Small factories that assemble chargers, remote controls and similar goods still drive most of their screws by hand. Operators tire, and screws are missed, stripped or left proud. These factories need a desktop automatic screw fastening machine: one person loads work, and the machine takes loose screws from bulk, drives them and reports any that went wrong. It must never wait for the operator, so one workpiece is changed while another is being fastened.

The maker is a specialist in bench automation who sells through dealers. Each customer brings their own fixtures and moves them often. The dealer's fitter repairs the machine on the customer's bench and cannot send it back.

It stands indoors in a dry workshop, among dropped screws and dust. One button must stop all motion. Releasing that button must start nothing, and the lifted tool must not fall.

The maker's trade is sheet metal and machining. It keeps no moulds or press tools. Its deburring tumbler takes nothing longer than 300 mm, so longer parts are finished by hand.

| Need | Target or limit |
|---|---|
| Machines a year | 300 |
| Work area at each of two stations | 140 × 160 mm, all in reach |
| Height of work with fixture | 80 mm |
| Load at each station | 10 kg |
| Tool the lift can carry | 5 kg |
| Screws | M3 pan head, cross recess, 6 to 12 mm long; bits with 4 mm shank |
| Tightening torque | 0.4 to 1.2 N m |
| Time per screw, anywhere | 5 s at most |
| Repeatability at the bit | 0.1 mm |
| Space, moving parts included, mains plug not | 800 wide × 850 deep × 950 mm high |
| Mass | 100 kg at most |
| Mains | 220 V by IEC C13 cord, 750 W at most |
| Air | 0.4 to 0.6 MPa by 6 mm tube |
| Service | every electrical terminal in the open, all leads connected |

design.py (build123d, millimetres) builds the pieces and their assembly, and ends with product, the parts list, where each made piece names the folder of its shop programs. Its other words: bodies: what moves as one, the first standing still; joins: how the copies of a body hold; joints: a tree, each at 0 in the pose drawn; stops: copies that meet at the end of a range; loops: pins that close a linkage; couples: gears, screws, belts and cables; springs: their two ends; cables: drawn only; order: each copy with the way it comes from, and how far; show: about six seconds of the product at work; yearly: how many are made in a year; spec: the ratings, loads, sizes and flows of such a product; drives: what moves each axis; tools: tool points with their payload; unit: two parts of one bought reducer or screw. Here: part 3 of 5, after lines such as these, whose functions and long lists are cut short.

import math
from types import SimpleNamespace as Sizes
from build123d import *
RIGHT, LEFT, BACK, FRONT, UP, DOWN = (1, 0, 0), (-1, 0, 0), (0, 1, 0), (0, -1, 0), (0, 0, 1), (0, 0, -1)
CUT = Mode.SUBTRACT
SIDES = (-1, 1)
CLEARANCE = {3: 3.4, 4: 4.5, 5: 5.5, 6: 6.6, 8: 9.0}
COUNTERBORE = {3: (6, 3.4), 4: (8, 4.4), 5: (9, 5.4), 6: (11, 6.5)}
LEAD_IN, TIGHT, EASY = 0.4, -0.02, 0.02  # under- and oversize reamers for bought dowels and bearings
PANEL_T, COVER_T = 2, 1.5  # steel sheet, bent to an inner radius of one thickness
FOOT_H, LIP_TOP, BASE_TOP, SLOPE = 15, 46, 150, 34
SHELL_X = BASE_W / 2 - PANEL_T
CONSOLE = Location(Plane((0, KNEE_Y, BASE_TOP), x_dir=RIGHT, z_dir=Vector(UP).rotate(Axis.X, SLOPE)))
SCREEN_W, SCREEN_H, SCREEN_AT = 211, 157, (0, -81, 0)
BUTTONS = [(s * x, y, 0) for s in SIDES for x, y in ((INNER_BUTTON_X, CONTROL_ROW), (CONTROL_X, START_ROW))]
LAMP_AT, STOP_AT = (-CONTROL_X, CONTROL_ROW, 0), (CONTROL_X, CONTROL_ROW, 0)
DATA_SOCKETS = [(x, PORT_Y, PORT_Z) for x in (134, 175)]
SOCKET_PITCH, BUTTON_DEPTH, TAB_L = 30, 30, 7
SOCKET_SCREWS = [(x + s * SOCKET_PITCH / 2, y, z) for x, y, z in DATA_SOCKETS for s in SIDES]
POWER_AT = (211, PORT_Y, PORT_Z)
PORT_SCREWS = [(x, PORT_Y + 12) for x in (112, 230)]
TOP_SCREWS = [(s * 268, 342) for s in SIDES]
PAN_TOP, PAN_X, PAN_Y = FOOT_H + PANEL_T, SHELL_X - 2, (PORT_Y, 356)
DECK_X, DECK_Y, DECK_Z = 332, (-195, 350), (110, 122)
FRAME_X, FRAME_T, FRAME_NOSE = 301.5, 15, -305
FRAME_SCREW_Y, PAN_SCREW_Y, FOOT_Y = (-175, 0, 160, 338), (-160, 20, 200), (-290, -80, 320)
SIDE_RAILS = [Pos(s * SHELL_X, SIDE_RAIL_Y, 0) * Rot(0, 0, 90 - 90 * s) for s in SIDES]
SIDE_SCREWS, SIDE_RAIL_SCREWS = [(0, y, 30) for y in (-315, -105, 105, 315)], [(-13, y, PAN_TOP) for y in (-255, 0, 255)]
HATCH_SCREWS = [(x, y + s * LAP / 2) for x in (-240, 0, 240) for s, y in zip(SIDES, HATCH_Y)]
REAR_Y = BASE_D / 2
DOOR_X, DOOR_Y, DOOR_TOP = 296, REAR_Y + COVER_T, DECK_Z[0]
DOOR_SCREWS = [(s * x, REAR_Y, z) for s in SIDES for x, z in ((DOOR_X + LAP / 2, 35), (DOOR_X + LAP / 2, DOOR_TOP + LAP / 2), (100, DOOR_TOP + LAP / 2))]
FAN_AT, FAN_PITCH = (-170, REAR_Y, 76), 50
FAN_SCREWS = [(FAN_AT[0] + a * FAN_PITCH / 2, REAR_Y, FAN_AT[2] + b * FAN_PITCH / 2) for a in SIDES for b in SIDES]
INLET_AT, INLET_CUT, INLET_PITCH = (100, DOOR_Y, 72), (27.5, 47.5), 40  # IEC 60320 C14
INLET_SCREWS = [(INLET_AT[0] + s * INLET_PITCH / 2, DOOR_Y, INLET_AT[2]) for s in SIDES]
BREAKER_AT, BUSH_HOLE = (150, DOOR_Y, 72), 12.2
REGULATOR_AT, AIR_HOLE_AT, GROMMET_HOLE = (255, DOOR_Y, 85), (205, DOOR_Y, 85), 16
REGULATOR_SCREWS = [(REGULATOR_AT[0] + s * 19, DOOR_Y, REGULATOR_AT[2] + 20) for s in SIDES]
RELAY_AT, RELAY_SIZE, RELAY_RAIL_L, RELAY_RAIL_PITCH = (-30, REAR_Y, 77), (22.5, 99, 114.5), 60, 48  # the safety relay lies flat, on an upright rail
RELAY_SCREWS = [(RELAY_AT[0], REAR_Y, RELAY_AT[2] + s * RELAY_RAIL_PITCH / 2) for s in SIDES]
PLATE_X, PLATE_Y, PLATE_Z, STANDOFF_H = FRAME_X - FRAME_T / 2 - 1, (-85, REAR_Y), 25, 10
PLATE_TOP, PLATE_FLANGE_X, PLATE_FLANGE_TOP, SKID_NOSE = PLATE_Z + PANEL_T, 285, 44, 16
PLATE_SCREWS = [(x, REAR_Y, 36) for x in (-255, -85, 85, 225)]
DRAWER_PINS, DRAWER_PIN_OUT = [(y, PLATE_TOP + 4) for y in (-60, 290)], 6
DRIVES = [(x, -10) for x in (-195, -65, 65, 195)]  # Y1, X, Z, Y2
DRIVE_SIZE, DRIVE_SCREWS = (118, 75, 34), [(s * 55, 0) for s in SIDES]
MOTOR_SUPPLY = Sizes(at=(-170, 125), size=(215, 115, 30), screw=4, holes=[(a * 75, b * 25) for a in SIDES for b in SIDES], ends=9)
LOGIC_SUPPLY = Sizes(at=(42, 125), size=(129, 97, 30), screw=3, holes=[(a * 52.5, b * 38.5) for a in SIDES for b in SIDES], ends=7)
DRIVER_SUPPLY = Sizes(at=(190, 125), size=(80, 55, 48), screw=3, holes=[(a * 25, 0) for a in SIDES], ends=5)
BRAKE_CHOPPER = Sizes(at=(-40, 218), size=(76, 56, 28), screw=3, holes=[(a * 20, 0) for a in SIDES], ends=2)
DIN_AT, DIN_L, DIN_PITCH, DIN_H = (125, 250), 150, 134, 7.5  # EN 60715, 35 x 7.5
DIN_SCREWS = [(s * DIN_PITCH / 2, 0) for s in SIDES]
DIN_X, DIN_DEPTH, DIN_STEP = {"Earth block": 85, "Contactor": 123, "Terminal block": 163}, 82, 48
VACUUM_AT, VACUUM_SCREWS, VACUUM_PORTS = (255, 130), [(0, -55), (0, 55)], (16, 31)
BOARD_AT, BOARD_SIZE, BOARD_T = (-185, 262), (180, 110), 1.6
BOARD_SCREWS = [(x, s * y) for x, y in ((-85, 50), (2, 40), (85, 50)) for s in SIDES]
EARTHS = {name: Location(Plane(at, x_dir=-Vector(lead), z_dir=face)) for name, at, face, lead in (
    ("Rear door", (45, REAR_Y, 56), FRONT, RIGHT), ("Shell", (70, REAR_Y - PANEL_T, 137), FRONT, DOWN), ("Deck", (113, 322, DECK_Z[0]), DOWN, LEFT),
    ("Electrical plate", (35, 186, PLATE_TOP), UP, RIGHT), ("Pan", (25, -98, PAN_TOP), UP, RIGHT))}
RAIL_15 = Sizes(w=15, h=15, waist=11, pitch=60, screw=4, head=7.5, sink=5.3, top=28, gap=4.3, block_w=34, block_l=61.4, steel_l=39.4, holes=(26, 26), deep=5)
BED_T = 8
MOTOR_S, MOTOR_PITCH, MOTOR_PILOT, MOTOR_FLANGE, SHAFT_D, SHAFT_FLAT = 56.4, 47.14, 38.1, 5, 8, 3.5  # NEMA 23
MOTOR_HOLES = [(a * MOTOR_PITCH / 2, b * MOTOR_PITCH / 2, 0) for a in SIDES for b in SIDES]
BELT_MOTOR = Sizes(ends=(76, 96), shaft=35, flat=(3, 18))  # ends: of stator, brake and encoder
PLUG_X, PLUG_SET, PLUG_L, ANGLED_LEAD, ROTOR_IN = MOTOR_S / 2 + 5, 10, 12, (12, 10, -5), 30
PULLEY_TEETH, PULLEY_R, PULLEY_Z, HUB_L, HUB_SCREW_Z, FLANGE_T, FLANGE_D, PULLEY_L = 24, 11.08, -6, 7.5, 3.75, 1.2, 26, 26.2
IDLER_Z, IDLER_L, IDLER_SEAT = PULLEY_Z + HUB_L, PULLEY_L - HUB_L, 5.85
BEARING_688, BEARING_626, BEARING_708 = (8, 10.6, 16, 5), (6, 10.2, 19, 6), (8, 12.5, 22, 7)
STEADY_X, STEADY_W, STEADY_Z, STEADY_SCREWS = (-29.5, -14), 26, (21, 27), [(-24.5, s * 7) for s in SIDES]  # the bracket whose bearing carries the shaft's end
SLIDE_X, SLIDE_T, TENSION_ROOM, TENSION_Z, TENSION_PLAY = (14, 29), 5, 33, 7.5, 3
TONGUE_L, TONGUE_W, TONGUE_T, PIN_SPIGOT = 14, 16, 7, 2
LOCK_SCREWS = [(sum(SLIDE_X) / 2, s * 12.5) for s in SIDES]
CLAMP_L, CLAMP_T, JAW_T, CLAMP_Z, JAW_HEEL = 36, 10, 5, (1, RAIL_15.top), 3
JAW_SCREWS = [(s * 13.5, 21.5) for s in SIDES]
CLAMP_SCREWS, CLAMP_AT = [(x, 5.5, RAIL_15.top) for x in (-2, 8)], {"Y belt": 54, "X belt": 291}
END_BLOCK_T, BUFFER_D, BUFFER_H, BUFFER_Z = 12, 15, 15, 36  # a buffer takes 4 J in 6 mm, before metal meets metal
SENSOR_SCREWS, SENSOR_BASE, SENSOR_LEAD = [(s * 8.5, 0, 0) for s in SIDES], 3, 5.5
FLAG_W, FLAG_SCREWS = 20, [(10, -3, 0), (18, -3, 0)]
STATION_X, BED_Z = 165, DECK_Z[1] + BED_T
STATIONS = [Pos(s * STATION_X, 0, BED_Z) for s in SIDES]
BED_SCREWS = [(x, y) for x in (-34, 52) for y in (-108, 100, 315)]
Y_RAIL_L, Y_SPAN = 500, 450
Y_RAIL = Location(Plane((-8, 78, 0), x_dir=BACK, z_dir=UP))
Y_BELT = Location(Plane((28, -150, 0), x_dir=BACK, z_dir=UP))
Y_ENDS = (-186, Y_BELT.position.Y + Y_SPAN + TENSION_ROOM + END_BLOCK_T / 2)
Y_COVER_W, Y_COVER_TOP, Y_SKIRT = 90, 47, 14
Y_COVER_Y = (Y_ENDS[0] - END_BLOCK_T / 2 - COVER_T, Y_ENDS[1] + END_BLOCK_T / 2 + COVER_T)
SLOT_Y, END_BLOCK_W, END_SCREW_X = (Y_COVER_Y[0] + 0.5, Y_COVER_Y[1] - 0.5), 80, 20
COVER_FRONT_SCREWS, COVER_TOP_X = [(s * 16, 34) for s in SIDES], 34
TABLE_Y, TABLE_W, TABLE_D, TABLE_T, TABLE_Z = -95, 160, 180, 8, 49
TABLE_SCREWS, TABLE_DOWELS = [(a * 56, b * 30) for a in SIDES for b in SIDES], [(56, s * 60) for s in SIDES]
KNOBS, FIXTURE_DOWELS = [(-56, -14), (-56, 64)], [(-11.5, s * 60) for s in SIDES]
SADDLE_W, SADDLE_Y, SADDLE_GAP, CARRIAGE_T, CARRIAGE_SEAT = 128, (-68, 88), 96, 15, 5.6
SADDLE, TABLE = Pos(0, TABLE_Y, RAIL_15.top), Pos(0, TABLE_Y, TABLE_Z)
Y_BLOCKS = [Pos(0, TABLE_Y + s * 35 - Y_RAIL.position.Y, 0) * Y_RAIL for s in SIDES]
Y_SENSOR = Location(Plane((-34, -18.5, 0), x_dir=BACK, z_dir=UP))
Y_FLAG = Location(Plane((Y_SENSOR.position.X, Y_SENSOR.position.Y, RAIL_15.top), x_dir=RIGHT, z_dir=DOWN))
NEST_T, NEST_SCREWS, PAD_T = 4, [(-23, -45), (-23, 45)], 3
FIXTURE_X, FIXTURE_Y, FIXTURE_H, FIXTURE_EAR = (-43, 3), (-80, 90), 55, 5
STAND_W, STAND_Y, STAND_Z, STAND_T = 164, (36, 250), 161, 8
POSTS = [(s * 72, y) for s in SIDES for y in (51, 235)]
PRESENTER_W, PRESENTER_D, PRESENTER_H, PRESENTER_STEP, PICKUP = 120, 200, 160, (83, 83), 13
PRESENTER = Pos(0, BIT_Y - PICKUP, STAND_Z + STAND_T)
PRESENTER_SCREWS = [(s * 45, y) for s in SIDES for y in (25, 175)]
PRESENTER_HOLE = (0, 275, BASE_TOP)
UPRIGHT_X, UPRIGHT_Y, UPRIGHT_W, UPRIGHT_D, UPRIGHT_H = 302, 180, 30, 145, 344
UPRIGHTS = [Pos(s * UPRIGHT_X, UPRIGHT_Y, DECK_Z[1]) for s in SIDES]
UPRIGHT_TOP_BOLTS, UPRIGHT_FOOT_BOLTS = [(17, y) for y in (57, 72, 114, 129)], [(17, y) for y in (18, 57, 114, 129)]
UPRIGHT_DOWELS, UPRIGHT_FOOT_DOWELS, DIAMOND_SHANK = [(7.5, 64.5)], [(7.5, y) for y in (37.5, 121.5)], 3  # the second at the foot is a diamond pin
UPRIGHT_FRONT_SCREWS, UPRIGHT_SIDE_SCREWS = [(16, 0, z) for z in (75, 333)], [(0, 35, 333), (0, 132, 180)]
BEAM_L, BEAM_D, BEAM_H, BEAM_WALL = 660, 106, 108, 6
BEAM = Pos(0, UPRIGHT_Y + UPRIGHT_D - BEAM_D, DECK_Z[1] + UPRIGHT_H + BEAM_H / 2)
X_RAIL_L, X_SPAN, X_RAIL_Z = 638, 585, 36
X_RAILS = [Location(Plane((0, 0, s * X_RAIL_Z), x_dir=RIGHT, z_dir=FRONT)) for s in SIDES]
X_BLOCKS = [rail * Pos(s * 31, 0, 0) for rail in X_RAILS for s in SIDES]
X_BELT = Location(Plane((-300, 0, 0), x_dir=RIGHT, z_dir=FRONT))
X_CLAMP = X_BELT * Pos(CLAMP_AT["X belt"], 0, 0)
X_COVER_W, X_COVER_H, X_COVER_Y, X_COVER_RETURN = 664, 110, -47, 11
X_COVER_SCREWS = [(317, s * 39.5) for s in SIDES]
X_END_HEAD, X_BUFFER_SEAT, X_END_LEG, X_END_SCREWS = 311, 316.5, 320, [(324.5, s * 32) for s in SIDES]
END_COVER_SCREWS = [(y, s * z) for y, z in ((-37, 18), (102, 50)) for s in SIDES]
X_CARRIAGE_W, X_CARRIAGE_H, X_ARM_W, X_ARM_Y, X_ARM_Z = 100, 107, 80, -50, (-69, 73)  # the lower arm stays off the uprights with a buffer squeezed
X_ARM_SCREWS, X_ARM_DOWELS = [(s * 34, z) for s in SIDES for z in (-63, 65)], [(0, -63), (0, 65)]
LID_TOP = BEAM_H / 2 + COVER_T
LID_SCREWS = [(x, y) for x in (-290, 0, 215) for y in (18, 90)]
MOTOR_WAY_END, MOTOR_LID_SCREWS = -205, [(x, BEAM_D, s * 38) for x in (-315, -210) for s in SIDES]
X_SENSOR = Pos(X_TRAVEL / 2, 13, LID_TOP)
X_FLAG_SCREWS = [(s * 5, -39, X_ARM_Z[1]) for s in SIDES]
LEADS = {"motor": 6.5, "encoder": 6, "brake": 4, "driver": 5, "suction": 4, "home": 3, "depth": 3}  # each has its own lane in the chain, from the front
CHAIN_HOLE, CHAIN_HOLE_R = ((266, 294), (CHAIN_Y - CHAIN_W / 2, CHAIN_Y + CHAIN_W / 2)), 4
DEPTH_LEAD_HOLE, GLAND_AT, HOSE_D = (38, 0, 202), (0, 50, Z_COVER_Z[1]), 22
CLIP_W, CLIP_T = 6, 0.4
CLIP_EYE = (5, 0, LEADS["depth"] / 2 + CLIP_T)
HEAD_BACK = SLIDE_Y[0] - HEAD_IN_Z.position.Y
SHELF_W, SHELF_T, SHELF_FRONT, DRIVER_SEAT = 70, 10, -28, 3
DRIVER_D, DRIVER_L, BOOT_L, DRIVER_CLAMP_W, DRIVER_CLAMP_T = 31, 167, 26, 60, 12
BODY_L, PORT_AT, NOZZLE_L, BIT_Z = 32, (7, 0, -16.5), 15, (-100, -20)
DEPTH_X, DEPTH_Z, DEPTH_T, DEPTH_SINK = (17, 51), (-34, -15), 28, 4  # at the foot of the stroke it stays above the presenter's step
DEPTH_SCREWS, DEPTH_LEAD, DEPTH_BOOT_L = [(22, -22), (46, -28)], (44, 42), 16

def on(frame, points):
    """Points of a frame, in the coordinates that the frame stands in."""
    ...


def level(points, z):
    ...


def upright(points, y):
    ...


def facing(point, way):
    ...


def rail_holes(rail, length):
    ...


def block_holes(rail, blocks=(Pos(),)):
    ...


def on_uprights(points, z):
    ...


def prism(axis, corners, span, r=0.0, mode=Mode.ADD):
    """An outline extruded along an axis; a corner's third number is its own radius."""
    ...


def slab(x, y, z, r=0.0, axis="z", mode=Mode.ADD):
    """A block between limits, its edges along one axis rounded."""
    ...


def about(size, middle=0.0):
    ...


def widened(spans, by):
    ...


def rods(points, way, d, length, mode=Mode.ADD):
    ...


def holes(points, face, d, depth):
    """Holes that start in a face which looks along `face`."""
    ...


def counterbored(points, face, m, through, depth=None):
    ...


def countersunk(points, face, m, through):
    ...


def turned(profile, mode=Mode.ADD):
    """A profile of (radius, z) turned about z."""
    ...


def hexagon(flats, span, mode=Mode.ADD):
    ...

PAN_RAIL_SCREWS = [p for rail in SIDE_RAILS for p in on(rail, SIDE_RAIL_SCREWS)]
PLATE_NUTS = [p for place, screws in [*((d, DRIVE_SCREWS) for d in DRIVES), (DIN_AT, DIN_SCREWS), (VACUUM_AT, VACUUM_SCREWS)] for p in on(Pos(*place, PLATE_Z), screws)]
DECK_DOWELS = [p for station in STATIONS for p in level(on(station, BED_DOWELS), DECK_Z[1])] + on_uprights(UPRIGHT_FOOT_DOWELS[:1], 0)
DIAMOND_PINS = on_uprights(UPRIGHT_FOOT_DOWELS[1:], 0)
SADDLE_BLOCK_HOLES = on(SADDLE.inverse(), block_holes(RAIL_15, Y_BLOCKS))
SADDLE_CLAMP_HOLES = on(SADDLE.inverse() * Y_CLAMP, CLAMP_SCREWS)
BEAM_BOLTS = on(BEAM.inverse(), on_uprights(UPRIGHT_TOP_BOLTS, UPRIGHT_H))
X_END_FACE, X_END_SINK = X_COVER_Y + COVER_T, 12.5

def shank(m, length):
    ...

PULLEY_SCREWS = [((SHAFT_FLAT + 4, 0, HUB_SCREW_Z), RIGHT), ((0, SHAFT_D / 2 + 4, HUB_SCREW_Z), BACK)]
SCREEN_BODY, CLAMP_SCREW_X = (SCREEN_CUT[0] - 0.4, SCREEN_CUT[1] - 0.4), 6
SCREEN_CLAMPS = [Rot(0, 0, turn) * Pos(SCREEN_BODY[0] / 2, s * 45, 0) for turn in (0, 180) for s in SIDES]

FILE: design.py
def make_din_module(width, height, count, pitch=10, depth=DIN_DEPTH, step=DIN_STEP):
    with BuildPart() as module:
        slab(about(width), about(depth), (3, step))
        slab(about(width), about(45), (3, height), 1, "x")
        slab(about(width), about(33.8), (3, DIN_H), mode=CUT)
        slab(about(width), about(35), (DIN_H - 1, DIN_H), mode=CUT)
        for s in SIDES:  # the latches spring aside into these
            slab(about(width), about(1.5, s * 19.5), (3, 20), mode=CUT)
        holes([((k - (count - 1) / 2) * pitch, s * (depth / 2 - 7), step) for k in range(count) for s in SIDES], UP, pitch / 2 + 1, 4)
    return module.part


RELAY_STEP, END_CLAMP_W = 100, 9.5


def make_safety_relay():
    width, depth, height = RELAY_SIZE
    return make_din_module(width, DIN_H + height, 4, 5.2, depth, RELAY_STEP)


def make_end_clamp():
    return make_din_module(END_CLAMP_W, 32, 1, depth=50, step=28)


def make_vacuum_unit():
    with BuildPart() as unit:
        slab(about(20), about(120), (0, 3), 2)
        slab(about(20), about(96), (0, 40), 1)
        slab(about(15), (-48, -10), (40, 62), 1)  # valve
        slab(about(20), (-4, 26), (40, 58), 1)  # vacuum switch
        rods([(0, 37, 40)], UP, 18, 22)  # filter
        rods([(0, 48, z) for z in VACUUM_PORTS], BACK, 10, 3)
        holes(level(VACUUM_SCREWS, 3), UP, CLEARANCE[4], 3)
    return unit.part


def make_regulator():
    with BuildPart() as regulator:
        slab(about(50), (0, 2), (-12, 27), 3, "y")
        slab(about(36), (2, 42), (-12, 12), 3)
        with Locations((0, 24, 0)):
            rods([(0, 0, 12)], UP, 26, 30)  # knob
            rods([(0, 0, -12)], DOWN, 30, 45)  # bowl
            rods([(0, 0, -57)], DOWN, 8, 8)
            rods([(-26, 0, 0)], RIGHT, 12, 52)
        holes(upright(on(Pos(*REGULATOR_AT).inverse(), REGULATOR_SCREWS), 2), BACK, CLEARANCE[4], 2)
    return regulator.part


FAN_S, FAN_T, FAN_FLANGE = 60, 25, 4


def make_fan():
    with BuildPart() as fan:
        for z in (0, FAN_T - FAN_FLANGE):
            slab(about(FAN_S), about(FAN_S), (z, z + FAN_FLANGE), 4)
        rods([(0, 0, 0)], UP, FAN_S - 0.4, FAN_T)
        holes([(0, 0, 0)], DOWN, 57, FAN_T)
        rods([(0, 0, 0)], UP, 31, FAN_T - 1)
        for k in range(3):  # struts
            with Locations(Rot(0, 0, 120 * k) * Pos(22, 0, 1.5)):
                Box(14.5, 3.8, 3)
        for k in range(7):  # blades
            with Locations(Rot(0, 0, 360 * k / 7) * Pos(20, 0, 14) * Rot(50, 0, 0)):
                Box(13.5, 18, 1)
        holes([(a * FAN_PITCH / 2, b * FAN_PITCH / 2, 0) for a in SIDES for b in SIDES], DOWN, 4.3, FAN_T)
    return fan.part


INLET_T, INLET_DEPTH = 3, 24


def make_mains_inlet():
    screws = [(s * INLET_PITCH / 2, 0, INLET_T) for s in SIDES]
    with BuildPart() as inlet:
        slab(about(31), about(51.5), (0, INLET_T), 2)
        slab(about(50), about(12), (0, INLET_T), 5)
        slab(about(INLET_CUT[0] - 0.5), about(INLET_CUT[1] - 0.5), (-INLET_DEPTH, 0), 2)
        prism("z", [(-12, -21.5), (12, -21.5), (12, -10), (7.5, -5.5), (-7.5, -5.5), (-12, -10)], (-14, INLET_T), mode=CUT)
        with Locations((-7, -15.5, -8), (7, -15.5, -8), (0, -11.5, -8)):
            Box(2, 4, 12)
        slab(about(24), (-3.5, 4), (INLET_T, INLET_T + 0.6))  # fuse drawer
        prism("y", [(-8.8, INLET_T), (8.8, INLET_T), (8.8, INLET_T + 1), (-8.8, INLET_T + 3.5)], about(12.6, 14))  # rocker
        countersunk(screws, UP, 3, INLET_T)
    return inlet.part


BREAKER_DEPTH, BREAKER_TABS = 34, 9


def make_breaker():
    """Its bush passes through the door, whose outer face is z = 0."""
    with BuildPart() as breaker:
        slab(about(14), about(29), (-BREAKER_DEPTH, -COVER_T), 1)
        turned([(0, -COVER_T), (6, -COVER_T), (6, 8), (3, 8), (3, 12), (0, 12)])
        with Locations(*[(0, s * BREAKER_TABS, -BREAKER_DEPTH - TAB_L / 2) for s in SIDES]):
            Box(6.3, 0.8, TAB_L)
    return breaker.part


def make_grommet():
    r = GROMMET_HOLE / 2
    with BuildPart() as grommet:
        turned([(6, -COVER_T - 2), (10.5, -COVER_T - 2), (10.5, -COVER_T), (r, -COVER_T), (r, 0), (10.5, 0), (10.5, 2), (6, 2)])
    return grommet.part


def make_edge_grommet():  # a strip round the hole by which the leads leave the beam, drawn closed
    wall = 1.2
    with BuildPart() as grommet:
        for z in (BEAM_H / 2 - wall, LID_TOP):
            slab(*widened(CHAIN_HOLE, 2.5), (z, z + wall), CHAIN_HOLE_R + 2.5)
        slab(*CHAIN_HOLE, (BEAM_H / 2, LID_TOP), CHAIN_HOLE_R)
        slab(*widened(CHAIN_HOLE, -wall), (BEAM_H / 2 - wall, LID_TOP + wall), CHAIN_HOLE_R - wall, mode=CUT)
    return grommet.part


def make_cable_gland():
    with BuildPart() as gland:
        turned([(0, -8), (6, -8), (6, 0), (7.2, 0), (7.2, 17), (4.7, 21), (0, 21)])
        hexagon(15, (0, 5))
        hexagon(15, (6, 13))
        holes([(0, 0, 21)], UP, 5.2, 29)
    return gland.part


TAG_T, TAG_END, TOOTHED_T = 0.8, (-18, 0, 2.4), 0.5


def make_ring_terminal():
    with BuildPart() as terminal:
        rods([(0, 0, 0)], UP, 8, TAG_T)
        slab((-9, 0), about(4), (0, TAG_T))
        rods([TAG_END], RIGHT, 4.6, 10)
        holes([(0, 0, 0)], DOWN, 4.3, TAG_T)
    return terminal.part


GLAND_H = 12


def make_hose_gland():
    with BuildPart() as gland:
        turned([(9, -8), (12.5, -8), (12.5, 0), (14, 0), (14, 4), (13, GLAND_H), (HOSE_D / 2 + 0.1, GLAND_H), (HOSE_D / 2 + 0.1, 2), (9, 2)])
    return gland.part


# Bought: the head

SWITCH_AT, SWITCH_TRAVEL, LEVER_Z = Rot(0, 0, 30) * Pos(0, -17.5, 133), 5, (76, 132)
TORQUE_NUT_L, CHUCK_END, BIT_GROOVE = 26, -36, (-32, -30)


def driver_plug_nose(mode):  # with its key
    Cylinder(6, 8, align=(Align.CENTER, Align.CENTER, Align.MAX), mode=mode)
    Box(7.5, 2, 8, align=(Align.MIN, Align.CENTER, Align.MAX), mode=mode)


def make_screwdriver():
    r = DRIVER_D / 2
    with BuildPart() as driver:
        with BuildSketch(Plane.XZ):
            with BuildLine():
                Polyline((11, DRIVER_L), (0, DRIVER_L), (0, 0), (r, 0), (r, 88))
                Spline((r, 88), (17, 106), (20, 124), (18.5, 145), (11, DRIVER_L), tangents=((0, 1), (-0.5, 1)))
            make_face()
        revolve(axis=Axis.Z)
        turned([(0, -DRIVER_SEAT), (r - LEAD_IN, -DRIVER_SEAT), (r, LEAD_IN - DRIVER_SEAT), (r, 0), (0, 0)])  # its end stands in the shelf
        slab((-21.5, -15), about(9), (113, 133), 2.5, "y")  # the hanger's boss
        for x, z in ((-5, 112), (-7, 150), (11, 150), (0, 22)):  # the housing's screws
            holes([(x, -21, z)], FRONT, 5, 12 if z > 140 else 9)
        turned([(r - 0.4, 29.7), (r + 1, 29.7), (r + 1, 30.3), (r - 0.4, 30.3)], CUT)  # seam between grip and gear case
        with Locations(SWITCH_AT * Pos(0, 0, -SWITCH_TRAVEL / 2)):
            Box(11, 8, 20 + SWITCH_TRAVEL, mode=CUT)
        with Locations((0, 0, DRIVER_L)):
            driver_plug_nose(CUT)
        slab((r - 1, 25), about(10), LEVER_Z, mode=CUT)
    return driver.part


def make_driver_switch():
    with BuildPart() as switch:
        slab(about(11), (-4, 4), about(20))
        chamfer(switch.edges().group_by(Axis.Y)[0], 1.5)
    return switch.part


def make_driver_lever():
    low, high = LEVER_Z
    with BuildPart() as lever:
        prism("y", [(DRIVER_D / 2 - 1, low), (20, low, 2), (24, high - 12, 6), (22, high, 2), (DRIVER_D / 2 - 1, high)], about(10))
    return lever.part


def make_driver_plug():
    with BuildPart() as plug:
        turned([(0, 0), (10.5, 0), (10.5, 2.5), (8.5, 4), (7, 6), (4.5, BOOT_L), (0, BOOT_L)])
        driver_plug_nose(Mode.ADD)
    return plug.part


def make_torque_nut():
    with BuildPart() as nut:
        turned([(4.05, -TORQUE_NUT_L), (9, -TORQUE_NUT_L), (11, 3 - TORQUE_NUT_L), (11, -DRIVER_SEAT), (0, -DRIVER_SEAT), (0, -14), (4.05, -14)])
        with Locations((0, 0, -17)):
            with PolarLocations(11.3, 16):
                Cylinder(0.8, 12, mode=CUT)
    return nut.part


def make_chuck():
    with BuildPart() as chuck:
        turned([(2, CHUCK_END), (6, CHUCK_END), (6.5, CHUCK_END + 0.5), (6.5, -TORQUE_NUT_L - 0.2), (4, -TORQUE_NUT_L - 0.2), (4, -14.1), (0, -14.1), (0, BIT_Z[1]), (2, BIT_Z[1])])
        slab((1.2, 2.5), about(4), (BIT_Z[1] - 5, BIT_Z[1]))  # drives the bit by its flat
        turned([(1.6, BIT_GROOVE[0]), (2, BIT_GROOVE[0]), (2, BIT_GROOVE[1]), (1.6, BIT_GROOVE[1])])  # its catch
    return chuck.part


def make_bit():
    tip, top = BIT_Z
    with BuildPart() as bit:
        turned([(0, tip), (0.4, tip), (2, tip + 3.2), (2, BIT_GROOVE[0]), (1.6, BIT_GROOVE[0]), (1.6, BIT_GROOVE[1]), (2, BIT_GROOVE[1]), (2, top), (0, top)])
        with Locations((0, 0, tip + 2)):
            with PolarLocations(1.9, 4):
                Box(2, 2, 6, rotation=(0, 0, 45), mode=CUT)
        slab((1.2, 2.5), about(4), (top - 5, top), mode=CUT)
    return bit.part


FITTING_H = 16.7


def make_vacuum_fitting():
    with BuildPart() as fitting:
        turned(shank(5, 4) + [(2.5, 0), (4.9, 0), (4.9, 14.5), (3, 14.5), (3, 15.6), (4, 15.6), (4, FITTING_H), (0, FITTING_H)])
        hexagon(10, (0, 4))
        holes([(0, 0, FITTING_H)], UP, 2.5, FITTING_H + 4)
        holes([(0, 0, FITTING_H)], UP, 4.2, 15)
    return fitting.part


def make_depth_sensor():  # looks up at a plain part of the shelf, 5 to 17 away
    front = HEAD_BACK - DEPTH_T
    with BuildPart() as sensor:
        slab(DEPTH_X, (front, HEAD_BACK), DEPTH_Z, 2, "y")
        holes([(24, front + 4, DEPTH_Z[1])], UP, 5, 1)
        counterbored(upright(DEPTH_SCREWS, front), FRONT, 3, DEPTH_T, DEPTH_SINK)
    return sensor.part


def make_depth_boot():
    with BuildPart() as boot:
        turned([(0, 0), (4.5, 0), (4.5, 7), (2.2, DEPTH_BOOT_L), (0, DEPTH_BOOT_L)])
    return boot.part


def make_lead_clip():
    x, y, r = CLIP_EYE
    eye = [(x, y - CLIP_W / 2, r)]
    with BuildPart() as clip:
        slab((-4, x), about(CLIP_W), (0, 2 * CLIP_T))
        rods(eye, BACK, 2 * r, CLIP_W)
        holes(eye, FRONT, LEADS["depth"], CLIP_W)
        holes([(0, 0, 0)], DOWN, CLEARANCE[3], 2 * CLIP_T)
    return clip.part


# Bought: presenter and knobs

LID_H, THROAT_W, EYES = 10, 24, [(s * 24, PICKUP) for s in SIDES]
COUNTER = ((4, 53), (119, PRESENTER_H - LID_H - 1))
PRESENTER_SIDE_T = 2


def presenter_outline(span):
    step_y, step_z = PRESENTER_STEP
    prism("x", [(0, 0), (PRESENTER_D, 0), (PRESENTER_D, PRESENTER_H - LID_H), (step_y, PRESENTER_H - LID_H), (step_y, step_z), (0, step_z, 1.5)], span)


def make_presenter_side():
    with BuildPart() as side:
        presenter_outline(about(PRESENTER_SIDE_T))
    return side.part


def make_presenter():
    step_y, step_z = PRESENTER_STEP
    with BuildPart() as presenter:
        presenter_outline(about(PRESENTER_W - 2 * PRESENTER_SIDE_T))
        slab(about(PRESENTER_W - 7), (step_y + 25, PRESENTER_D - 2), (70, PRESENTER_H), mode=CUT)  # hopper
        slab(about(THROAT_W), (0, step_y + 25), (step_z - 16, step_z + 22), mode=CUT)
        slab(about(3), (PICKUP + 22, step_y + 25), (step_z - 16, step_z - 1))  # the rail on which the screws hang
        slab(about(PRESENTER_W - 8), (0, 0.5), (4, 46), 2, "y", CUT)
        for x, z in ((-36, 40), (0, 40), (36, 40), (-47, 22), (47, 22)):
            rods([(x, 0.5, z)], FRONT, 6, 2)
        holes(level(PRESENTER_SCREWS, 0), DOWN, 5, 10)
        holes([(0, PICKUP + 9, step_z - 16)], UP, 10, 8)
        holes(level(EYES, step_z), UP, 6, 4)
    return presenter.part


def make_presenter_lid():
    with BuildPart() as lid:
        slab(about(PRESENTER_W), (PRESENTER_STEP[0], PRESENTER_D), (PRESENTER_H - LID_H, PRESENTER_H), 2)
        slab(about(PRESENTER_W - 4), (PRESENTER_STEP[0] + 2, PRESENTER_D - 2), (PRESENTER_H - LID_H, PRESENTER_H - 2), mode=CUT)
    return lid.part


def make_presenter_disc():
    top = PRESENTER_STEP[1]
    with BuildPart() as disc:
        with Locations((0, PICKUP + 9, 0)):
            rods([(0, 0, top - 24)], UP, 10, 22)
            rods([(0, 0, top - 3)], UP, THROAT_W - 2, 3)
            with Locations((0, 0, top)):
                with PolarLocations(10.5, 4):
                    Box(6, 3.2, 6, mode=CUT)
    return disc.part


def make_presenter_counter():
    face = PRESENTER_STEP[0]
    with BuildPart() as counter:
        slab(COUNTER[0], (face - 3, face), COUNTER[1], 2, "y")
        slab((COUNTER[0][0] + 4, COUNTER[0][1] - 4), (face - 3, face - 1.5), (COUNTER[1][1] - 15, COUNTER[1][1] - 3), mode=CUT)
        rods([(sum(COUNTER[0]) / 2 + 15 * k, face - 3, COUNTER[1][0] + 7) for k in (-1, 0, 1)], FRONT, 8, 1)
    return counter.part


def make_presenter_display():
    face = PRESENTER_STEP[0]
    with BuildPart() as display:
        slab((COUNTER[0][0] + 4, COUNTER[0][1] - 4), (face - 2.5, face - 1.5), (COUNTER[1][1] - 15, COUNTER[1][1] - 3))
    return display.part


def make_presenter_eye():
    with BuildPart() as eye:
        slab(about(14), about(8), (0, 6), 1)
        rods([(0, 0, 0)], DOWN, 6, 4)
    return eye.part


def make_knob():
    with BuildPart() as knob:
        turned([(2.5, 0), (6, 0), (6, 6), (10, 8), (10, 17), (9, 18), (4, 18), (4, 14), (2.5, 14)])
        with Locations((0, 0, 12)):
            with PolarLocations(10.8, 12):
                Cylinder(1.5, 12, mode=CUT)
    return knob.part


def make_knob_stud():
    with BuildPart() as stud:
        turned(shank(5, 12) + [(2.5, 14), (4, 14), (4, 18), (0, 18)])
    return stud.part


# Where the pieces stand, in the order in which they go together

PLACES, BODIES, JOINS = {}, {"frame": []}, []
HERE = Pos()


def fit(name, places, body="frame"):
    """Notes where copies of a piece stand and what carries them, and gives their names."""
    places = places if isinstance(places, list) else [places]
    known = PLACES.setdefault(name, [])
    names = [f"{name}-{len(known) + k + 1}" for k in range(len(places))]
    known += places
    BODIES.setdefault(body, []).extend(names)
    return names


def joined(copies, base, how):
    JOINS.extend([copy, base[0], how] for copy in copies)
    return copies


def way_of(frame, way):
    return [round(v, 6) + 0.0 for v in (frame * Pos(*way)).position - frame.position]


def put(copies, way=UP, travel=60, frame=HERE):
    return {"put": copies, "from": way_of(frame, way), "travel": travel}


def group(name, steps, way=UP, travel=60, frame=HERE):
    return [{"group": name, "steps": steps}, put(["@" + name], way, travel, frame)]


def seated(frame, points, face):
    return [frame * facing(p, face) for p in points]


def fasten(name, frame, points, face, body="frame"):
    """A step with screws or nuts, which bear on a face that looks along `face`."""
    return put(fit(name, seated(frame, points, face), body), face, 50, frame)


def pressed(name, frame, points, way, base, body="frame"):
    """A step with pins that reach from the points along `way` and are pressed in against it."""
    return put(joined(fit(name, seated(frame, points, way), body), base, "press"), way, 30, frame)


def clinched(m, points, face, base):
    """A step with nuts that are pressed into a sheet from the face that looks along `face`."""
    return pressed(f"Clinch nut M{m}", HERE, points, face, base)


def earth_terminal(frame):
    return [put(fit("Earth terminal", frame), frame=frame, travel=20), put(fit("Toothed washer", frame * Pos(0, 0, TAG_T)), frame=frame, travel=20)]


def earth_stud(name, t):
    """A stud in a sheet of thickness t, masked from the paint, with its terminal and nut."""
    frame = EARTHS[name]
    stud = joined(fit("Earth stud", frame * Pos(0, 0, -t)), [f"{name}-1"], "press")
    return [put(stud, DOWN, 20, frame), *earth_terminal(frame), fasten("Nut M4", frame, [(0, 0, TAG_T + TOOTHED_T)], UP)]


def rail_screws(rail, length, frame, name, body="frame"):
    return fasten(name, frame, level(rail_holes(rail, length), rail.h - rail.sink), UP, body)


def home_sensor(frame, screw, body="frame"):
    return [put(fit("Home sensor", frame, body), frame=frame), fasten(screw, frame, level(SENSOR_SCREWS, SENSOR_BASE), UP, body)]


def motor_plugs(name, frame, motor, body="frame"):
    return put(fit(name, [frame * Pos(PLUG_X, 0, PLUG_SET - end) for end in motor.ends], body), RIGHT, 15, frame)

def belt_drive(axis, frame, span, belt, body):
    """Motor, pulley, idler, belt and clamp of one axis."""
    flange, hub, far, rotor, idler = frame * Pos(0, 0, -BED_T), frame * Pos(0, 0, PULLEY_Z), frame * Pos(span, 0, 0), f"{axis} rotor", f"{axis} idler"
    motor = [
        put(fit("Belt motor", flange) + fit("Belt motor encoder", flange) + fit("Belt motor shaft", flange, rotor)),
        put(fit("Pulley", hub, rotor), frame=frame),
        *[fasten("Set screw M4x4", hub, [point], way, rotor) for point, way in PULLEY_SCREWS],
    ]
    roller, bracket, steady = fit("Idler", far * Pos(0, 0, IDLER_Z), idler), fit("Pulley bracket", frame), frame * Pos(0, 0, STEADY_Z[1] - BEARING_688[3])
    seats = [far * Pos(0, 0, IDLER_SEAT + k * BEARING_688[3]) for k in range(2)]
    top = IDLER_SEAT + 2 * BEARING_688[3]
    tensioner = [
        put(fit("Tension slide", far)),
        put(fit("Idler pin", far), frame=frame),
        *group(f"{axis} roller", [put(roller), *[put(fit("Idler bearing inner ring", seat) + joined(fit("Idler bearing outer ring", seat, idler), roller, "press"), frame=frame) for seat in seats]], frame=frame),
        fasten("Countersunk screw M5x30", far, [(0, 0, -TONGUE_T)], DOWN),
        put(fit("Washer M5", far * Pos(0, 0, top)), frame=frame),
        fasten("Nut M5", far, [(0, 0, top + 1)], UP),
    ]
    bearing = fit("Shaft bearing inner ring", steady, rotor) + joined(fit("Shaft bearing outer ring", steady), bracket, "press")
    clamp = frame * Pos(CLAMP_AT[belt], 0, 0)
    return [
        *group(f"{axis} motor", motor, DOWN, 140, frame),
        fasten("Cap screw M4x12", flange, level(MOTOR_HOLES, -MOTOR_FLANGE), DOWN),
        *group(f"{axis} tensioner", tensioner, frame=frame),
        fasten("Cap screw M4x12", far, level(LOCK_SCREWS, SLIDE_T), UP),
        {"put": fit(belt, frame), "in_place": "wound"},  # led round pulley and idler, and later tensioned to 90 N a strand
        *group(f"{axis} bracket", [put(bracket), put(bearing, frame=frame)], frame=frame),
        fasten("Cap screw M4x30", frame, level(STEADY_SCREWS, STEADY_Z[1] - COUNTERBORE[4][1]), UP),
        put(fit("Belt clamp", clamp, body), frame=frame),
        put(fit("Belt jaw", clamp, body), frame=frame),
        {**fasten("Cap screw M3x16", clamp, upright(JAW_SCREWS, PULLEY_R - CLAMP_T), FRONT, body), "travel": 30},
    ]


def tension_screw(frame, span):
    """Its tip stays inside the slide with the belt fully taken up."""
    return fasten("Cap screw M4x20", frame, [(span + TENSION_ROOM + END_BLOCK_T - COUNTERBORE[4][1], 0, TENSION_Z)], RIGHT)


def y_module(axis, station, body):
    rail, ends = station * Y_RAIL, [station * Pos(0, y, 0) for y in Y_ENDS]
    return group(f"{axis} module", [
        put(fit("Y bed", station)),
        *belt_drive(axis, station * Y_BELT, Y_SPAN, "Y belt", body),
        put(fit("Y rail", rail)),
        rail_screws(RAIL_15, Y_RAIL_L, rail, "Cap screw M4x16"),
        *[put(fit("Y block", station * block, body), FRONT, 200) for block in Y_BLOCKS[::-1]],
        *home_sensor(station * Y_SENSOR, "Cap screw M3x10"),
        put(fit("Y end block", ends)),
        fasten("Countersunk screw M5x16", station, [(s * END_SCREW_X, y, -BED_T) for s in SIDES for y in Y_ENDS], DOWN),
        *[{**fasten("Buffer", end, [(0, -s * END_BLOCK_T / 2, BUFFER_Z)], (0, -s, 0)), "travel": 15} for s, end in zip(SIDES, ends)],
        tension_screw(station * Y_BELT, Y_SPAN),
    ], travel=160) + [fasten("Cap screw M5x16", station, level(BED_SCREWS, 0), UP), motor_plugs("Belt motor plug", station * Y_BELT * Pos(0, 0, -BED_T), BELT_MOTOR)]


def chassis():
    deck, frames = fit("Deck", HERE), fit("Side frame", [Pos(s * FRAME_X, 0, 0) for s in SIDES])
    pin_x = FRAME_X - FRAME_T / 2 - DRAWER_PIN_OUT
    return [
        put(deck),
        put(frames, DOWN),
        *[pressed("Dowel 6x20", HERE, [(x, y, z) for y, z in DRAWER_PINS], RIGHT, [side]) for x, side in zip((-pin_x - 20, pin_x), frames)],
        fasten("Cap screw M6x20", HERE, [(s * FRAME_X, y, DECK_Z[1] - COUNTERBORE[6][1]) for s in SIDES for y in FRAME_SCREW_Y], UP),
        put(fit("Stand post", [Pos(*p, DECK_Z[1]) for p in POSTS])),
        fasten("Cap screw M6x20", HERE, level(POSTS, DECK_Z[0]), DOWN),
        fasten("Shell spacer", HERE, level(TOP_SCREWS, DECK_Z[1]), UP),
        pressed("Dowel 5x16", HERE, level(DECK_DOWELS, DECK_Z[1] - 9), UP, deck),
        put(joined(fit("Diamond pin", [Pos(*p) for p in level(DIAMOND_PINS, DECK_Z[1] - 9)]), deck, "press"), travel=30),
        *earth_terminal(EARTHS["Deck"]),
        fasten("Button screw M4x8", EARTHS["Deck"], [(0, 0, TAG_T + TOOTHED_T)], UP),
        *y_module("y1", STATIONS[0], "left table"),
        *y_module("y2", STATIONS[1], "right table"),
        put(posts := fit("Left upright", UPRIGHTS[0]) + fit("Right upright", UPRIGHTS[1])),
        fasten("Cap screw M8x25", HERE, on_uprights(UPRIGHT_FOOT_BOLTS, DECK_Z[0] - DECK_Z[1]), DOWN),
        *[pressed("Dowel 5x16", place, [(s * x, y, UPRIGHT_H - 10.5) for x, y in UPRIGHT_DOWELS], UP, [post]) for s, place, post in zip(SIDES, UPRIGHTS, posts)],
    ]


SUPPLIES = {"Motor supply": MOTOR_SUPPLY, "Logic supply": LOGIC_SUPPLY, "Driver supply": DRIVER_SUPPLY, "Brake chopper": BRAKE_CHOPPER}
DRIVE_PLACES = [Pos(*p, PLATE_TOP) * Rot(0, 0, 180) for p in DRIVES]  # terminals to the rear
BOARD, DIN, VACUUM = Pos(*BOARD_AT, PLATE_Z + STANDOFF_H), Pos(*DIN_AT, PLATE_TOP), Pos(*VACUUM_AT, PLATE_TOP)
SOCKETS = [Location(Plane((x, y + COVER_T, z), x_dir=RIGHT, z_dir=FRONT)) for x, y, z in DATA_SOCKETS]
POWER_BUTTON = Location(Plane(POWER_AT, x_dir=RIGHT, z_dir=FRONT))


def floor():
    pan, rails = fit("Pan", HERE), fit("Side rail", SIDE_RAILS)
    ports = [
        put(fit("Port plate", HERE)),
        *[put(fit("Data socket", socket) + fit("Data socket shell", socket), BACK) for socket in SOCKETS],
        fasten("Button screw M3x6", HERE, SOCKET_SCREWS, FRONT),
        put(fit("Power button", POWER_BUTTON), FRONT),
        fasten("Power button nut", POWER_BUTTON, [(0, 0, -COVER_T)], DOWN),
    ]
    steps = [put(pan), clinched(3, level(PORT_SCREWS, FOOT_H), DOWN, pan), clinched(4, level(HATCH_SCREWS, PAN_TOP), UP, pan), *earth_stud("Pan", PANEL_T)]
    for rail, place in zip(rails, SIDE_RAILS):
        steps += group(rail.lower(), [
            put([rail]),
            pressed("Clinch nut M4", place * Pos(-PANEL_T, 0, 0), SIDE_SCREWS, LEFT, [rail]),
            pressed("Clinch nut M4", place * Pos(0, 0, PANEL_T), SIDE_RAIL_SCREWS, UP, [rail]),
        ])
    return group("floor", steps + [
        # the rails stand pushed in while the housing is lowered; these screws are tightened once the side screws have drawn them out
        fasten("Button screw M4x8", HERE, level(PAN_RAIL_SCREWS, FOOT_H), DOWN),
        *group("ports", ports),
        fasten("Button screw M3x6", HERE, level(PORT_SCREWS, PAN_TOP + COVER_T), UP),
    ], DOWN, 130) + [
        fasten("Button screw M5x16", HERE, [(s * FRAME_X, y, FOOT_H) for s in SIDES for y in PAN_SCREW_Y], DOWN),
        fasten("Foot", HERE, [(s * FRAME_X, y, FOOT_H) for s in SIDES for y in FOOT_Y], DOWN),
    ]


SCREEN, LAMP, STOP = (CONSOLE * Pos(*p) for p in (SCREEN_AT, LAMP_AT, STOP_AT))
INLET, BREAKER = (Location(Plane(p, x_dir=LEFT, z_dir=BACK)) for p in (INLET_AT, BREAKER_AT))
FAN, RELAY = Location(Plane(FAN_AT, x_dir=RIGHT, z_dir=FRONT)), Location(Plane(RELAY_AT, x_dir=UP, z_dir=FRONT))


def drawer():
    """Plate and door with all the electrics. It is wired in the open, behind the machine, and slides in last."""
    plate, rail, panel, relay_rail = fit("Electrical plate", HERE), fit("DIN rail", DIN), fit("Rear door", HERE), fit("Relay rail", RELAY)
    door = [
        put(panel),
        clinched(3, upright(INLET_SCREWS, REAR_Y), FRONT, panel),
        clinched(4, upright(REGULATOR_SCREWS, REAR_Y), FRONT, panel),
        *earth_stud("Rear door", COVER_T),
        put(fit("Grommet", facing(AIR_HOLE_AT, BACK)), BACK),
        put(fit("Fan", FAN), FRONT),
        *[put(fit("Nut M4", seated(HERE, upright(FAN_SCREWS[2 * k:2 * k + 2], REAR_Y - FAN_FLANGE), FRONT)), (s, 0, 0), 12) for k, s in enumerate(SIDES)],
        fasten("Button screw M4x10", HERE, upright(FAN_SCREWS, DOOR_Y), BACK),
        put(fit("Mains inlet", INLET), BACK),
        fasten("Countersunk screw M3x8", HERE, upright(INLET_SCREWS, DOOR_Y + INLET_T), BACK),
        put(fit("Breaker", BREAKER), FRONT),
        fasten("Breaker nut", BREAKER, [(0, 0, 0)], UP),
        put(fit("Air regulator", Pos(*REGULATOR_AT)), BACK),
        fasten("Button screw M4x6", HERE, upright(REGULATOR_SCREWS, DOOR_Y + 2), BACK),
        put(relay_rail, FRONT),
        fasten("Button screw M4x8", HERE, upright(RELAY_SCREWS, DOOR_Y), BACK),
        fasten("Nut M4", HERE, upright(RELAY_SCREWS, REAR_Y - 1), FRONT),
        put(joined(fit("End clamp", RELAY * Pos(-(RELAY_SIZE[0] + END_CLAMP_W) / 2, 0, 0)), relay_rail, "snap"), FRONT),
        put(joined(fit("Safety relay", RELAY), relay_rail, "snap"), FRONT),
    ]
    steps = [
        put(plate),
        put(joined(fit("Standoff M3x10", [Pos(*p) for p in on(Pos(*BOARD_AT, PLATE_Z), BOARD_SCREWS)]), plate, "press"), DOWN),
        clinched(4, PLATE_NUTS, DOWN, plate),
        clinched(4, upright(PLATE_SCREWS, REAR_Y - PANEL_T), FRONT, plate),
        *earth_stud("Electrical plate", PANEL_T),
        *[put(fit(name, Pos(*supply.at, PLATE_TOP))) for name, supply in SUPPLIES.items()],
        # these screws enter no deeper than the supplies' makers allow
        put(fit("Toothed washer", seated(Pos(*MOTOR_SUPPLY.at, PLATE_Z), level(MOTOR_SUPPLY.holes, 0), DOWN)), DOWN),
        fasten("Button screw M4x6", Pos(*MOTOR_SUPPLY.at, PLATE_Z), level(MOTOR_SUPPLY.holes, -TOOTHED_T), DOWN),
        *[fasten("Button screw M3x4", Pos(*supply.at, PLATE_Z), level(supply.holes, 0), DOWN) for supply in (LOGIC_SUPPLY, DRIVER_SUPPLY, BRAKE_CHOPPER)],
        put(fit("Stepper drive", DRIVE_PLACES)),
        fasten("Button screw M4x8", HERE, [p for drive in DRIVE_PLACES for p in on(drive, level(DRIVE_SCREWS, 3))], UP),
        put(rail),
        fasten("Button screw M4x6", DIN, level(DIN_SCREWS, 1), UP),
        *[put(joined(fit(name, Pos(x, DIN_AT[1], PLATE_TOP)), rail, "snap")) for name, x in DIN_X.items()],
        put(fit("Vacuum unit", VACUUM)),
        fasten("Button screw M4x8", VACUUM, level(VACUUM_SCREWS, 3), UP),
        put(fit("Control board", BOARD)),
        fasten("Button screw M3x6", BOARD, level(BOARD_SCREWS, BOARD_T), UP),
        *group("door", door, BACK, 130),
        fasten("Button screw M4x8", HERE, upright(PLATE_SCREWS, DOOR_Y), BACK),
    ]
    return [*group("drawer", steps, BACK, 470), fasten("Button screw M4x6", HERE, upright(DOOR_SCREWS, DOOR_Y), BACK)]


def housing():
    shell, buttons = fit("Shell", HERE), [CONSOLE * Pos(*p) for p in BUTTONS]
    cover = [
        put(shell),
        *[put(joined(fit("Side panel", Pos(s * (SHELL_X + PANEL_T / 2), 0, 0)), shell, "weld"), (s, 0, 0)) for s in SIDES],
        put(joined(fit("Guard strip", [Pos(a * STATION_X + b * (Y_COVER_W - PANEL_T) / 2, 0, 0) for a in SIDES for b in SIDES]), shell, "weld")),
        clinched(4, upright(DOOR_SCREWS, REAR_Y - PANEL_T), FRONT, shell),
        *earth_stud("Shell", PANEL_T),
        put(fit("Cable gland", Pos(*PRESENTER_HOLE))),
        fasten("Cable gland nut", Pos(*PRESENTER_HOLE), [(0, 0, -PANEL_T)], DOWN),
        put(fit("Touchscreen", SCREEN) + joined(fit("Screen glass", SCREEN), ["Touchscreen-1"], "glue"), frame=CONSOLE),
        *[{"put": fit("Screen clamp", SCREEN * clamp), "path": [way_of(SCREEN * clamp, move) for move in ((0, 0, 2), (20, 0, 0))]} for clamp in SCREEN_CLAMPS],
        fasten("Cap screw M4x20", SCREEN, [p for clamp in SCREEN_CLAMPS for p in on(clamp, [(CLAMP_SCREW_X, 0, -PANEL_T - 20)])], DOWN),
        put(fit("Push button", buttons), frame=CONSOLE),
        fasten("Push button nut", CONSOLE, level(BUTTONS, -PANEL_T), DOWN),
        put(fit("Alarm lamp", LAMP) + joined(fit("Alarm lamp lens", LAMP), ["Alarm lamp-1"], "press"), frame=CONSOLE),
        fasten("Alarm lamp nut", LAMP, [(0, 0, -PANEL_T)], DOWN),
        put(fit("Emergency stop", STOP) + fit("Emergency stop head", STOP), frame=CONSOLE),
        fasten("Emergency stop nut", STOP, [(0, 0, -PANEL_T)], DOWN),
        put(fit("Emergency stop contacts", STOP), DOWN, 30, CONSOLE),
    ]
    steps = [
        *group("housing", cover, travel=480),
        *[fasten("Button screw M4x8", rail * Pos(PANEL_T, 0, 0), SIDE_SCREWS, RIGHT) for rail in SIDE_RAILS],
        fasten("Button screw M4x8", HERE, level(TOP_SCREWS, BASE_TOP), UP),
        put(fit("Hatch", HERE), DOWN),
        fasten("Button screw M4x6", HERE, level(HATCH_SCREWS, FOOT_H - COVER_T), DOWN),
    ]
    for s, name, place in zip(SIDES, ("Left upright cover", "Right upright cover"), UPRIGHTS):
        steps += [
            put(fit(name, place), (-s, -1, 0), 30),
            fasten("Button screw M4x8", place, [(s * x, y, z) for x, y, z in UPRIGHT_FRONT_SCREWS], FRONT),
            fasten("Button screw M4x8", place, UPRIGHT_SIDE_SCREWS, (-s, 0, 0)),
        ]
    return steps


def y_table(axis, station, body):
    saddle, flag = fit("Saddle", station * SADDLE, body), station * Y_FLAG
    return [
        *group(f"{axis} saddle", [
            put(saddle),
            put(fit("Home flag", flag, body), DOWN),
            fasten("Button screw M3x6", flag, level(FLAG_SCREWS, COVER_T), UP, body),
            pressed("Dowel 5x16", station * TABLE, level(TABLE_DOWELS, -9), UP, saddle, body),
        ]),
        fasten("Cap screw M4x10", station * SADDLE, level(SADDLE_BLOCK_HOLES, CARRIAGE_SEAT), UP, body),
        fasten("Cap screw M4x12", station * SADDLE, level(SADDLE_CLAMP_HOLES, CARRIAGE_SEAT), UP, body),
        put(fit("Y cover", station)),
        fasten("Button screw M4x8", station, upright(COVER_FRONT_SCREWS, Y_COVER_Y[0]), FRONT),
        fasten("Button screw M4x8", station, [(s * COVER_TOP_X, Y_ENDS[1] + 1, Y_COVER_TOP) for s in SIDES], UP),
        put(fit("Table", station * TABLE, body)),
        fasten("Countersunk screw M5x16", station * TABLE, level(TABLE_SCREWS, TABLE_T), UP, body),
    ]


TABLE_TOPS = [station * TABLE * Pos(0, 0, TABLE_T) for station in STATIONS]


def tooling():
    left, right = TABLE_TOPS
    case, counter = fit("Presenter", PRESENTER), fit("Presenter counter", PRESENTER)
    sides = fit("Presenter side", [PRESENTER * Pos(s * (PRESENTER_W - PRESENTER_SIDE_T) / 2, 0, 0) for s in SIDES])
    presenter = [
        put(case + joined(counter + sides, case, "glue") + joined(fit("Presenter display", PRESENTER), counter, "glue") + joined(fit("Presenter lid", PRESENTER), case, "rests")
            + joined(fit("Presenter disc", PRESENTER) + fit("Presenter light barrier", [PRESENTER * Pos(*p, PRESENTER_STEP[1]) for p in EYES]), case, "press")),
        put(fit("Stand plate", Pos(0, 0, STAND_Z)), DOWN),
        fasten("Button screw M5x16", PRESENTER, level(PRESENTER_SCREWS, -STAND_T), DOWN),
    ]
    return [
        put(fit("Nest plate", left, "left table")),
        fasten("Countersunk screw M5x12", left, level(NEST_SCREWS, NEST_T), UP, "left table"),
        put(joined(fit("Table pad", right, "right table"), ["Table-2"], "glue")),
        pressed("Dowel 6x16", right, level(FIXTURE_DOWELS, 0.5 - TABLE_T), UP, ["Table-2"], "right table"),
        put(fit("Fixture", right, "right table")),
        *[put(fit("Knob", knob, "right table") + fit("Knob stud", knob, "right table")) for knob in seated(right, level(KNOBS, FIXTURE_EAR), UP)],
        fasten("Thin nut M8", HERE, level(POSTS, BASE_TOP), UP),
        fasten("Thin nut M8", HERE, level(POSTS, STAND_Z - 4), UP),
        *group("presenter", presenter),
        fasten("Washer M8", HERE, level(POSTS, STAND_Z + STAND_T), UP),
        fasten("Nut M8", HERE, level(POSTS, STAND_Z + STAND_T + 1.6), UP),
    ]


def gantry():
    ends, carriage = [BEAM, BEAM * Rot(0, 180, 0)], fit("X carriage", BEAM, "carriage")
    steps = [
        put(fit("Beam", BEAM)),
        {**fasten("Cap screw M8x25", BEAM, level(BEAM_BOLTS, BEAM_WALL - BEAM_H / 2), UP), "travel": 130},
        *belt_drive("x", BEAM * X_BELT, X_SPAN, "X belt", "carriage"),
        put(fit("X rail", [BEAM * rail for rail in X_RAILS]), FRONT),
        *[rail_screws(RAIL_15, X_RAIL_L, BEAM * rail, "Cap screw M4x16") for rail in X_RAILS],
        *[put(fit("X block", [BEAM * block for block in X_BLOCKS[k::2]], "carriage"), (s, 0, 0), 340) for k, s in enumerate(SIDES)],
        put(carriage, FRONT),
        fasten("Cap screw M4x10", BEAM, upright(block_holes(RAIL_15, X_BLOCKS), -RAIL_15.top - CARRIAGE_SEAT), FRONT, "carriage"),
        fasten("Cap screw M4x12", BEAM, upright(on(X_CLAMP, CLAMP_SCREWS), -RAIL_15.top - CARRIAGE_SEAT), FRONT, "carriage"),
        pressed("Dowel 5x16", BEAM, upright(X_ARM_DOWELS, X_ARM_Y + 8), FRONT, carriage, "carriage"),
        put(fit("X end block", ends[0]) + fit("X motor end block", ends[1]), FRONT),
        fasten("Cap screw M5x40", BEAM, [(s * x, X_END_FACE + X_END_SINK, z) for s in SIDES for x, z in X_END_SCREWS], FRONT),
        *[fasten("Buffer", end, [(X_BUFFER_SEAT, -BUFFER_Z, 0)], LEFT) for end in ends],
        tension_screw(BEAM * X_BELT, X_SPAN),
    ]
    for s in SIDES:
        steps += [
            put(fit("Beam end cover", BEAM * Pos(s * (BEAM_L + COVER_T) / 2, 0, 0)), (s, 0, 0)),
            fasten("Button screw M3x6", BEAM, [(s * (BEAM_L / 2 + COVER_T), y, z) for y, z in END_COVER_SCREWS], (s, 0, 0)),
        ]
    return steps + [
        motor_plugs("Belt motor plug", BEAM * X_BELT * Pos(0, 0, -BED_T), BELT_MOTOR),
        put(fit("Motor lid", BEAM), BACK),
        fasten("Button screw M4x6", BEAM, upright(MOTOR_LID_SCREWS, BEAM_D + COVER_T), BACK),
        *group("lid", [put(fit("Beam lid", BEAM)), put(fit("Edge grommet", BEAM))]),
        fasten("Button screw M4x8", BEAM, level(LID_SCREWS, LID_TOP), UP),
        *home_sensor(BEAM * X_SENSOR, "Cap screw M3x10"),
        put(fit("X flag", BEAM, "carriage")),
        fasten("Button screw M3x6", BEAM, level(X_FLAG_SCREWS, X_ARM_Z[1] + COVER_T), UP, "carriage"),
        put(fit("X cover", BEAM), FRONT),
        fasten("Button screw M4x8", BEAM, [(s * x, X_COVER_Y, z) for s in SIDES for x, z in X_COVER_SCREWS], FRONT),
    ]
